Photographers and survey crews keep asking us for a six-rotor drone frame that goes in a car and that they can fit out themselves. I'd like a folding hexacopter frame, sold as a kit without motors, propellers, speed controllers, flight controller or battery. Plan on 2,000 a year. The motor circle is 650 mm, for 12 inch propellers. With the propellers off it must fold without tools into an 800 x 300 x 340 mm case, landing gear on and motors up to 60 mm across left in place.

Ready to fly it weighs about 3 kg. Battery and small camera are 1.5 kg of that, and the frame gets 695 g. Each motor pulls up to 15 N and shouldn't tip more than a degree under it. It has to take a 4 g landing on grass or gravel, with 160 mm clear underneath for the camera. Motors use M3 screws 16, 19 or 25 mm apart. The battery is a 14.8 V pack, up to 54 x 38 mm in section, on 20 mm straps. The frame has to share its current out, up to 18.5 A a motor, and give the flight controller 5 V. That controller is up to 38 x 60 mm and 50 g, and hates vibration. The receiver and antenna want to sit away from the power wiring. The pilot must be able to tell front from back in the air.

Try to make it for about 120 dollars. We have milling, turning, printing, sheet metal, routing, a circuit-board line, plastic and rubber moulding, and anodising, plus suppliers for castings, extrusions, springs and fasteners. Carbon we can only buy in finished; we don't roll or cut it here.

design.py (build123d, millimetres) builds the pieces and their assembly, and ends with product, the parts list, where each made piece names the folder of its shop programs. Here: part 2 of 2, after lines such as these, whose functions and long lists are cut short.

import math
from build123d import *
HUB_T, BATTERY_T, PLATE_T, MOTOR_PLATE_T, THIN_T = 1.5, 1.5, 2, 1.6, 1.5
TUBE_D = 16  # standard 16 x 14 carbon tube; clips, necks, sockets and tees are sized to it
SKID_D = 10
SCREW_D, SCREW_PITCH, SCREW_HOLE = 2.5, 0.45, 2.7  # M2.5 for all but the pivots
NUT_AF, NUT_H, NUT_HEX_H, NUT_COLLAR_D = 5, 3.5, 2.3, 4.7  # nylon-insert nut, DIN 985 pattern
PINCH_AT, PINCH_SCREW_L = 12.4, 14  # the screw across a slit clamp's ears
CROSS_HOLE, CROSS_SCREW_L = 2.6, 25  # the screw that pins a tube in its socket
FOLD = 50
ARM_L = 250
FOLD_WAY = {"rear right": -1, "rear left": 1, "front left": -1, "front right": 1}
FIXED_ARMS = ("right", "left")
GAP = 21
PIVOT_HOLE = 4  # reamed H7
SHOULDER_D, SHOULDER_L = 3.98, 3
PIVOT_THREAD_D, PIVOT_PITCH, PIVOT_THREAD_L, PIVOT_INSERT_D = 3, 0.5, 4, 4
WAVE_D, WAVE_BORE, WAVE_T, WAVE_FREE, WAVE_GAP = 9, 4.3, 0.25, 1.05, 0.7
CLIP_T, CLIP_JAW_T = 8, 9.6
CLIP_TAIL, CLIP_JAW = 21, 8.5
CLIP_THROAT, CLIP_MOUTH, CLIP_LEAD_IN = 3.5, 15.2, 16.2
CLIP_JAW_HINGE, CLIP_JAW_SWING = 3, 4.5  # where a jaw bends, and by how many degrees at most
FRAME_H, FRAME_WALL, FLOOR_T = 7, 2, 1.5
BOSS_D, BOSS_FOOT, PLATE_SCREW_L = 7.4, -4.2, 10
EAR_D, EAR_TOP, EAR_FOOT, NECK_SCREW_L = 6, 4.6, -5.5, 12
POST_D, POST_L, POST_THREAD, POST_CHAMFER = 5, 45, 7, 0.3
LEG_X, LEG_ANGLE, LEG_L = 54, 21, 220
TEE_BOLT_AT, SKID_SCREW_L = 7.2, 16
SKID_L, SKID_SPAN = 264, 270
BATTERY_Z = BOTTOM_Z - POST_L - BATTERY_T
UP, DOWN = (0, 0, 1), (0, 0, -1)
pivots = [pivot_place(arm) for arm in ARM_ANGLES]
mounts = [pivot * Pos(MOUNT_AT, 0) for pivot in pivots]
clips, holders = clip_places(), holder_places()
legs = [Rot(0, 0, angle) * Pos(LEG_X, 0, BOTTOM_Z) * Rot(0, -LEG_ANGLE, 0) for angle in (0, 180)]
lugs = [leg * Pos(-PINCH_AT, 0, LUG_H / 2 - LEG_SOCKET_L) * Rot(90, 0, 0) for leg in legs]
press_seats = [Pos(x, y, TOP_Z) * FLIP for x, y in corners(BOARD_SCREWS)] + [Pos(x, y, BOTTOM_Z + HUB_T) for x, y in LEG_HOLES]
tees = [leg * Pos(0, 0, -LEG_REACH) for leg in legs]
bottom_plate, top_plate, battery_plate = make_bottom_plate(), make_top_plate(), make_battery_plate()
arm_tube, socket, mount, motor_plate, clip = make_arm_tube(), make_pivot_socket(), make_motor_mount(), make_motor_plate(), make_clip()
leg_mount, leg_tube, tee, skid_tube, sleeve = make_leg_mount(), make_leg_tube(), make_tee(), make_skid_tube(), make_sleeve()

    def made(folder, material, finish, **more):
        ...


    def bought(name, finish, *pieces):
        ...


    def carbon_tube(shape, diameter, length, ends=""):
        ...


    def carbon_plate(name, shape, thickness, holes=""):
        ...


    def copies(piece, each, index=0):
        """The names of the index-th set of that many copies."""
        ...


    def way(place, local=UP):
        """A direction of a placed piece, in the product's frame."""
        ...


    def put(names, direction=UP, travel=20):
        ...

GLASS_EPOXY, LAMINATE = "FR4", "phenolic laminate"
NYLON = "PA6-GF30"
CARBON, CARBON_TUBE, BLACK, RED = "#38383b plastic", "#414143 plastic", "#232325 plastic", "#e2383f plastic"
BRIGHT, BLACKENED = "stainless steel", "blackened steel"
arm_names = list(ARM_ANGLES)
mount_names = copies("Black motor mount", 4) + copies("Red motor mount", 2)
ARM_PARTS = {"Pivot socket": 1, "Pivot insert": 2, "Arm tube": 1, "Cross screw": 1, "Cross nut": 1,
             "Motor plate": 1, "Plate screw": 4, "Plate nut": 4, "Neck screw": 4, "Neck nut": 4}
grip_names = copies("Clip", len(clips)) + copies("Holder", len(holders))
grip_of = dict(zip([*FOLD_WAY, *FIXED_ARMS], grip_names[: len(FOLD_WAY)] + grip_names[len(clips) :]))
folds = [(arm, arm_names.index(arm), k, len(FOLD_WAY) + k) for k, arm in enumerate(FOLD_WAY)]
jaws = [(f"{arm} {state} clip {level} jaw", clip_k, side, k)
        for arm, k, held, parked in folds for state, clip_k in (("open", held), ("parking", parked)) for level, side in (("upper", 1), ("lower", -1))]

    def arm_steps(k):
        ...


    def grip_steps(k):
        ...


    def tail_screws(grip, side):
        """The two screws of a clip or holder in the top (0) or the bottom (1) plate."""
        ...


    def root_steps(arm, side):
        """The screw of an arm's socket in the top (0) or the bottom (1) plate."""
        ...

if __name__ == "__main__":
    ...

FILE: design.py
    def leg_steps(k):
        outward, upward = way(tees[k], (1, 0, 0)), way(tees[k])
        ahead, behind = way(tees[k], (0, 1, 0)), way(tees[k], (0, -1, 0))
        first, second = copies("Sleeve", 2, k)
        return {"group": f"leg {k + 1}", "steps": [
            {"put": [f"Tee-{k + 1}"]}, put(f"Skid tube-{k + 1}", ahead, 170), put(f"Leg tube-{k + 1}", upward, 30),
            put(copies("Tee screw", 2, k) + [f"Skid screw-{k + 1}"], outward, 25),
            put(copies("Tee nut", 2, k) + [f"Skid nut-{k + 1}"], [-v for v in outward]),
            put(first, ahead, 60), put(second, behind, 60)]}

    post_screws = copies("Post screw", 16)
    # Screws that go into an insert, a press nut or a post take medium thread locker; all others have a nylon-insert nut.
    # Screws across a slit are started loose in their nuts, and tightened on the tube to 0.1 N m (200 N) over the nut's running torque.
    # Each arm is screwed to the bottom plate while it is still held.
    order = [
        *[grip_steps(k) for k in range(len(grip_names))],
        *[step for k in range(len(pivots)) for step in arm_steps(k)],
        *[leg_steps(k) for k in range(len(legs))],
        {"group": "top", "steps": [
            {"put": ["Top plate-1"]}, put(copies("Press nut", 4), DOWN), put(copies("Post", 4)), put(post_screws[1:8:2], DOWN)]},
        {"group": "damped tray", "steps": [
            {"put": ["Power board-1"]}, put(copies("Board screw", 4)), put(copies("Spacer", 4), DOWN), put(copies("Damper", 4)), put("Tray-1")]},
        {"put": ["Bottom plate-1"]}, put(copies("Press nut", len(press_seats))[4:]),
        put(copies("Leg mount", 2), DOWN), put(copies("Flange screw", 8), DOWN),
        put(copies("Post", 4, 1), DOWN), put(post_screws[8::2]),
        *[step for k, arm in enumerate(arm_names) for step in (put(f"@arm {k + 1}", UP, 40), *root_steps(arm, 1), put(tail_screws(grip_of[arm], 1), DOWN))],
        *[step for _, _, _, parked in folds for step in (put(f"@{grip_names[parked]} with inserts", UP, 30), put(tail_screws(grip_names[parked], 1), DOWN))],
        put("@top", UP, 30), put([name for grip in grip_names for name in tail_screws(grip, 0)]),
        *[step for arm in arm_names for step in root_steps(arm, 0)],
        put("@damped tray", UP, 60),
        put("Deck-1"), put(post_screws[0:8:2]),
        put("Battery plate-1", DOWN), put(post_screws[9::2], DOWN),
        *[step for k in range(len(legs)) for step in (
            put(f"@leg {k + 1}", way(legs[k], DOWN), 30), put([f"Leg screw-{k + 1}", f"Lug screw-{k + 1}"], way(lugs[k]), 35),
            put([f"Leg nut-{k + 1}", f"Lug nut-{k + 1}"], way(lugs[k], DOWN)))],
    ]

    product = {
        "name": "Q650 folding hexacopter frame",
        "yearly": 2000,
        "pieces": {
            "Bottom plate": carbon_plate("bottom plate", bottom_plate, HUB_T, ", pivot holes reamed"),
            "Top plate": carbon_plate("top plate", top_plate, HUB_T, ", pivot holes reamed"),
            "Deck": made("deck", LAMINATE, CARBON),
            "Battery plate": carbon_plate("battery plate", battery_plate, BATTERY_T),
            "Motor plate": made("motor_plate", GLASS_EPOXY, CARBON),
            "Tray": made("tray", LAMINATE, "black plastic"),
            "Power board": made("power_board", "FR4", "black plastic"),
            "Arm tube": carbon_tube(arm_tube, TUBE_D, ARM_L, ", cross-drilled and notched"),
            "Leg tube": carbon_tube(leg_tube, TUBE_D, LEG_L, ", cross-drilled and notched"),
            "Skid tube": carbon_tube(skid_tube, SKID_D, SKID_L),
            "Black motor mount": made("motor_mount", NYLON, BLACK),
            "Red motor mount": made("motor_mount", NYLON, RED),
            "Pivot socket": made("pivot_socket", NYLON, RED),
            "Clip": made("clip", NYLON, RED),
            "Holder": made("holder", NYLON, BLACK),
            "Leg mount": made("leg_mount", NYLON, BLACK),
            "Tee": made("tee", NYLON, BLACK),
            "Post": made("post", "aluminium 6061-T6", "#b51a22 anodised aluminium", threads=[
                {"male": False, "d": SCREW_D, "pitch": SCREW_PITCH, "from": [0, 0, a], "to": [0, 0, b]} for a, b in ((0, POST_THREAD), (POST_L, POST_L - POST_THREAD))]),
            "Damper": made("damper", "silicone", "#72c4e6 plastic"),
            "Sleeve": made("sleeve", "foam", "#333335 plastic"),
            "Pivot screw": {"bought": f"button head shoulder screw {PIVOT_HOLE} x {SHOULDER_L}, M3", "material": "stainless steel 304", "finish": BRIGHT, "grams": 0.8, "threads": [
                {"male": True, "d": PIVOT_THREAD_D, "pitch": PIVOT_PITCH, "from": [0, 0, -SHOULDER_L], "to": [0, 0, -SHOULDER_L - PIVOT_THREAD_L]}]},
            "Wave washer": {"bought": f"wave spring washer {WAVE_BORE} x {WAVE_D} x {WAVE_T}, free height {WAVE_FREE}, 80 N/mm",
                            "material": "stainless spring steel 301", "finish": BRIGHT, "grams": 0.1, "flexible": True},
            "Spacer": {"bought": "self-retaining round spacer M2.5 x 3, outside 5, nylon", "material": "PA6", "finish": "white plastic", "grams": 0.05},
            **bought("ISO4762 M2.5x6", BLACKENED, "Clip screw"),
            **bought("ISO4762 M2.5x8", BLACKENED, "Flange screw"),
            **bought(f"ISO4762 M2.5x{PLATE_SCREW_L}", BRIGHT, "Plate screw"),
            **bought(f"ISO4762 M2.5x{NECK_SCREW_L}", BRIGHT, "Neck screw"),
            **bought(f"ISO4762 M2.5x{PINCH_SCREW_L}", BRIGHT, "Lug screw", "Tee screw", "Holder screw"),
            **bought(f"ISO4762 M2.5x{SKID_SCREW_L}", BRIGHT, "Skid screw"),
            **bought(f"ISO4762 M2.5x{CROSS_SCREW_L}", BRIGHT, "Cross screw", "Leg screw"),
            **bought("ISO7380 M3x6", BRIGHT, "Side screw"),
            **bought("ISO7380 M2.5x8", BLACKENED, "Post screw"),
            **bought("ISO7380 M2.5x10", BLACKENED, "Board screw"),
            **bought("CLINCH M2.5", BRIGHT, "Press nut"),  # in laminate it is a knurled broaching nut for the same hole
            **{piece: {"bought": f"nylon-insert nut M{SCREW_D}, {NUT_AF} across flats, {NUT_H} high", "material": "stainless steel 304", "finish": BRIGHT,
                       "grams": 0.35, "threads": [{"male": False, "d": SCREW_D, "pitch": SCREW_PITCH, "from": [0, 0, 0], "to": [0, 0, NUT_H]}]}
               for piece in ("Cross nut", "Plate nut", "Neck nut", "Holder nut", "Leg nut", "Lug nut", "Tee nut", "Skid nut")},
            **bought("INSERT M2.5x4", "brass", "Clip insert"),
            **bought("INSERT M3x4", "brass", "Pivot insert"),
        },
        "bodies": {"hub": ["Bottom plate-1"], **{
            f"{arm} arm": [mount_names[k], *copies("Pivot screw", 2, held), *[name for piece, each in ARM_PARTS.items() for name in copies(piece, each, k)]]
            for arm, k, held, _ in folds}},
        "joins": [
            # The knurled inserts are melted in with a hot tip
            *[[name, grip, "press"] for k, grip in enumerate(grip_names) for name in copies("Clip insert", 4, k)],
            *[[name, f"Pivot socket-{k + 1}", "press"] for k in range(len(pivots)) for name in copies("Pivot insert", 2, k)],
            *[[f"Arm tube-{k + 1}", grip, "clamp"] for k in range(len(pivots)) for grip in (mount_names[k], f"Pivot socket-{k + 1}")],
            *[[f"Arm tube-{arm_names.index(arm) + 1}", grip_of[arm], "clamp"] for arm in FIXED_ARMS],
            *[[f"{a}-{k}", f"{b}-{k}", "clamp"] for k in (1, 2) for a, b in (("Leg tube", "Leg mount"), ("Leg tube", "Tee"), ("Skid tube", "Tee"))],
            *[[name, f"Skid tube-{k + 1}", "press"] for k in range(len(legs)) for name in copies("Sleeve", 2, k)],
            *[[name, "Top plate-1" if k < 4 else "Bottom plate-1", "press"] for k, name in enumerate(copies("Press nut", len(press_seats)))],
            # The dampers' soft lips are pulled through the holes and spread behind them
            *[[name, plate, "snap"] for name in copies("Damper", 4) for plate in ("Power board-1", "Tray-1")],
        ],
        "joints": [
            {"name": f"{arm} fold", "type": "hinge", "on": "hub", "moves": f"{arm} arm", "at": list(pivots[k].position), "axis": [0, 0, FOLD_WAY[arm]],
             "range": [0, FOLD], "holds_by": [f"{arm} open clip upper jaw", f"Arm tube-{k + 1}"]} for arm, k, _, _ in folds],
        "stops": [
            {"joint": f"{arm} fold", "at": angle, "between": [f"Arm tube-{k + 1}", f"Clip-{stop + 1}"]} for arm, k, held, parked in folds for angle, stop in ((0, held), (FOLD, parked))],

        "limbs": [
            {"name": name, "of": f"Clip-{c + 1}", "range": [0, CLIP_JAW_SWING], "axis": way(clips[c], (0, side, 0)),
             "at": list((clips[c] * Pos(CLIP_JAW_HINGE, 0, side * CLIP_MOUTH / 2)).position),
             "box": [[-CLIP_JAW - 1, -CLIP_JAW_T, min(side, side * GAP)], [CLIP_JAW_HINGE, CLIP_JAW_T, max(side, side * GAP)]]} for name, c, side, _ in jaws],
        "followers": [{"joint": name, "between": [name, f"Arm tube-{k + 1}"], "toward": -1} for name, _, _, k in jaws],
        # The kit's braided sleeve and polyimide film aren't modelled.
        # No drives, cables or cells come with the frame. Rails of the power board: the buyer's 14.8 V battery lead, soldered at J1, 111 A at full
        # thrust (18.5 A and 15 N a rotor) through the shunts to the six speed controllers' pads J2 to J7, unfused as on any multirotor; behind
        # the 2 A fuse F1, 5 V at 1.5 A to the flight controller at J8, with the voltage signal and a current signal that reads to 130 A.
        "order": order,
        "show": [
            {"move": {"front left fold": FOLD, "front right fold": FOLD}, "seconds": 1.5},
            {"move": {"rear left fold": FOLD, "rear right fold": FOLD}, "seconds": 1.5},
            {"move": {f"{arm} fold": 0 for arm in FOLD_WAY}, "seconds": 3},
        ],
        "tools": [{"on": "Battery plate-1", "at": [0, 0, BATTERY_Z + BATTERY_T], "payload_kg": 1.5}],
        "carries": [{"on": ["Battery plate-1"], "newtons": 15}],
        "spec": {
            "grams": 695, "size": [718, None, None], "volts": 14.8,
            # Full thrust of a rotor on a side arm and on a folding one, and one skid's share of 3 kg landing at 4 g
            "loads": [*[{"on": f"Motor plate-{k + 1}", "newtons": 15, "way": list(UP), "at": list((mounts[k] * Pos(0, 0, FRAME_H / 2)).position)} for k in (0, 1)],
                      {"on": "Skid tube-1", "newtons": 60, "way": list(UP), "at": list(tees[0].position)}],
        },
    }
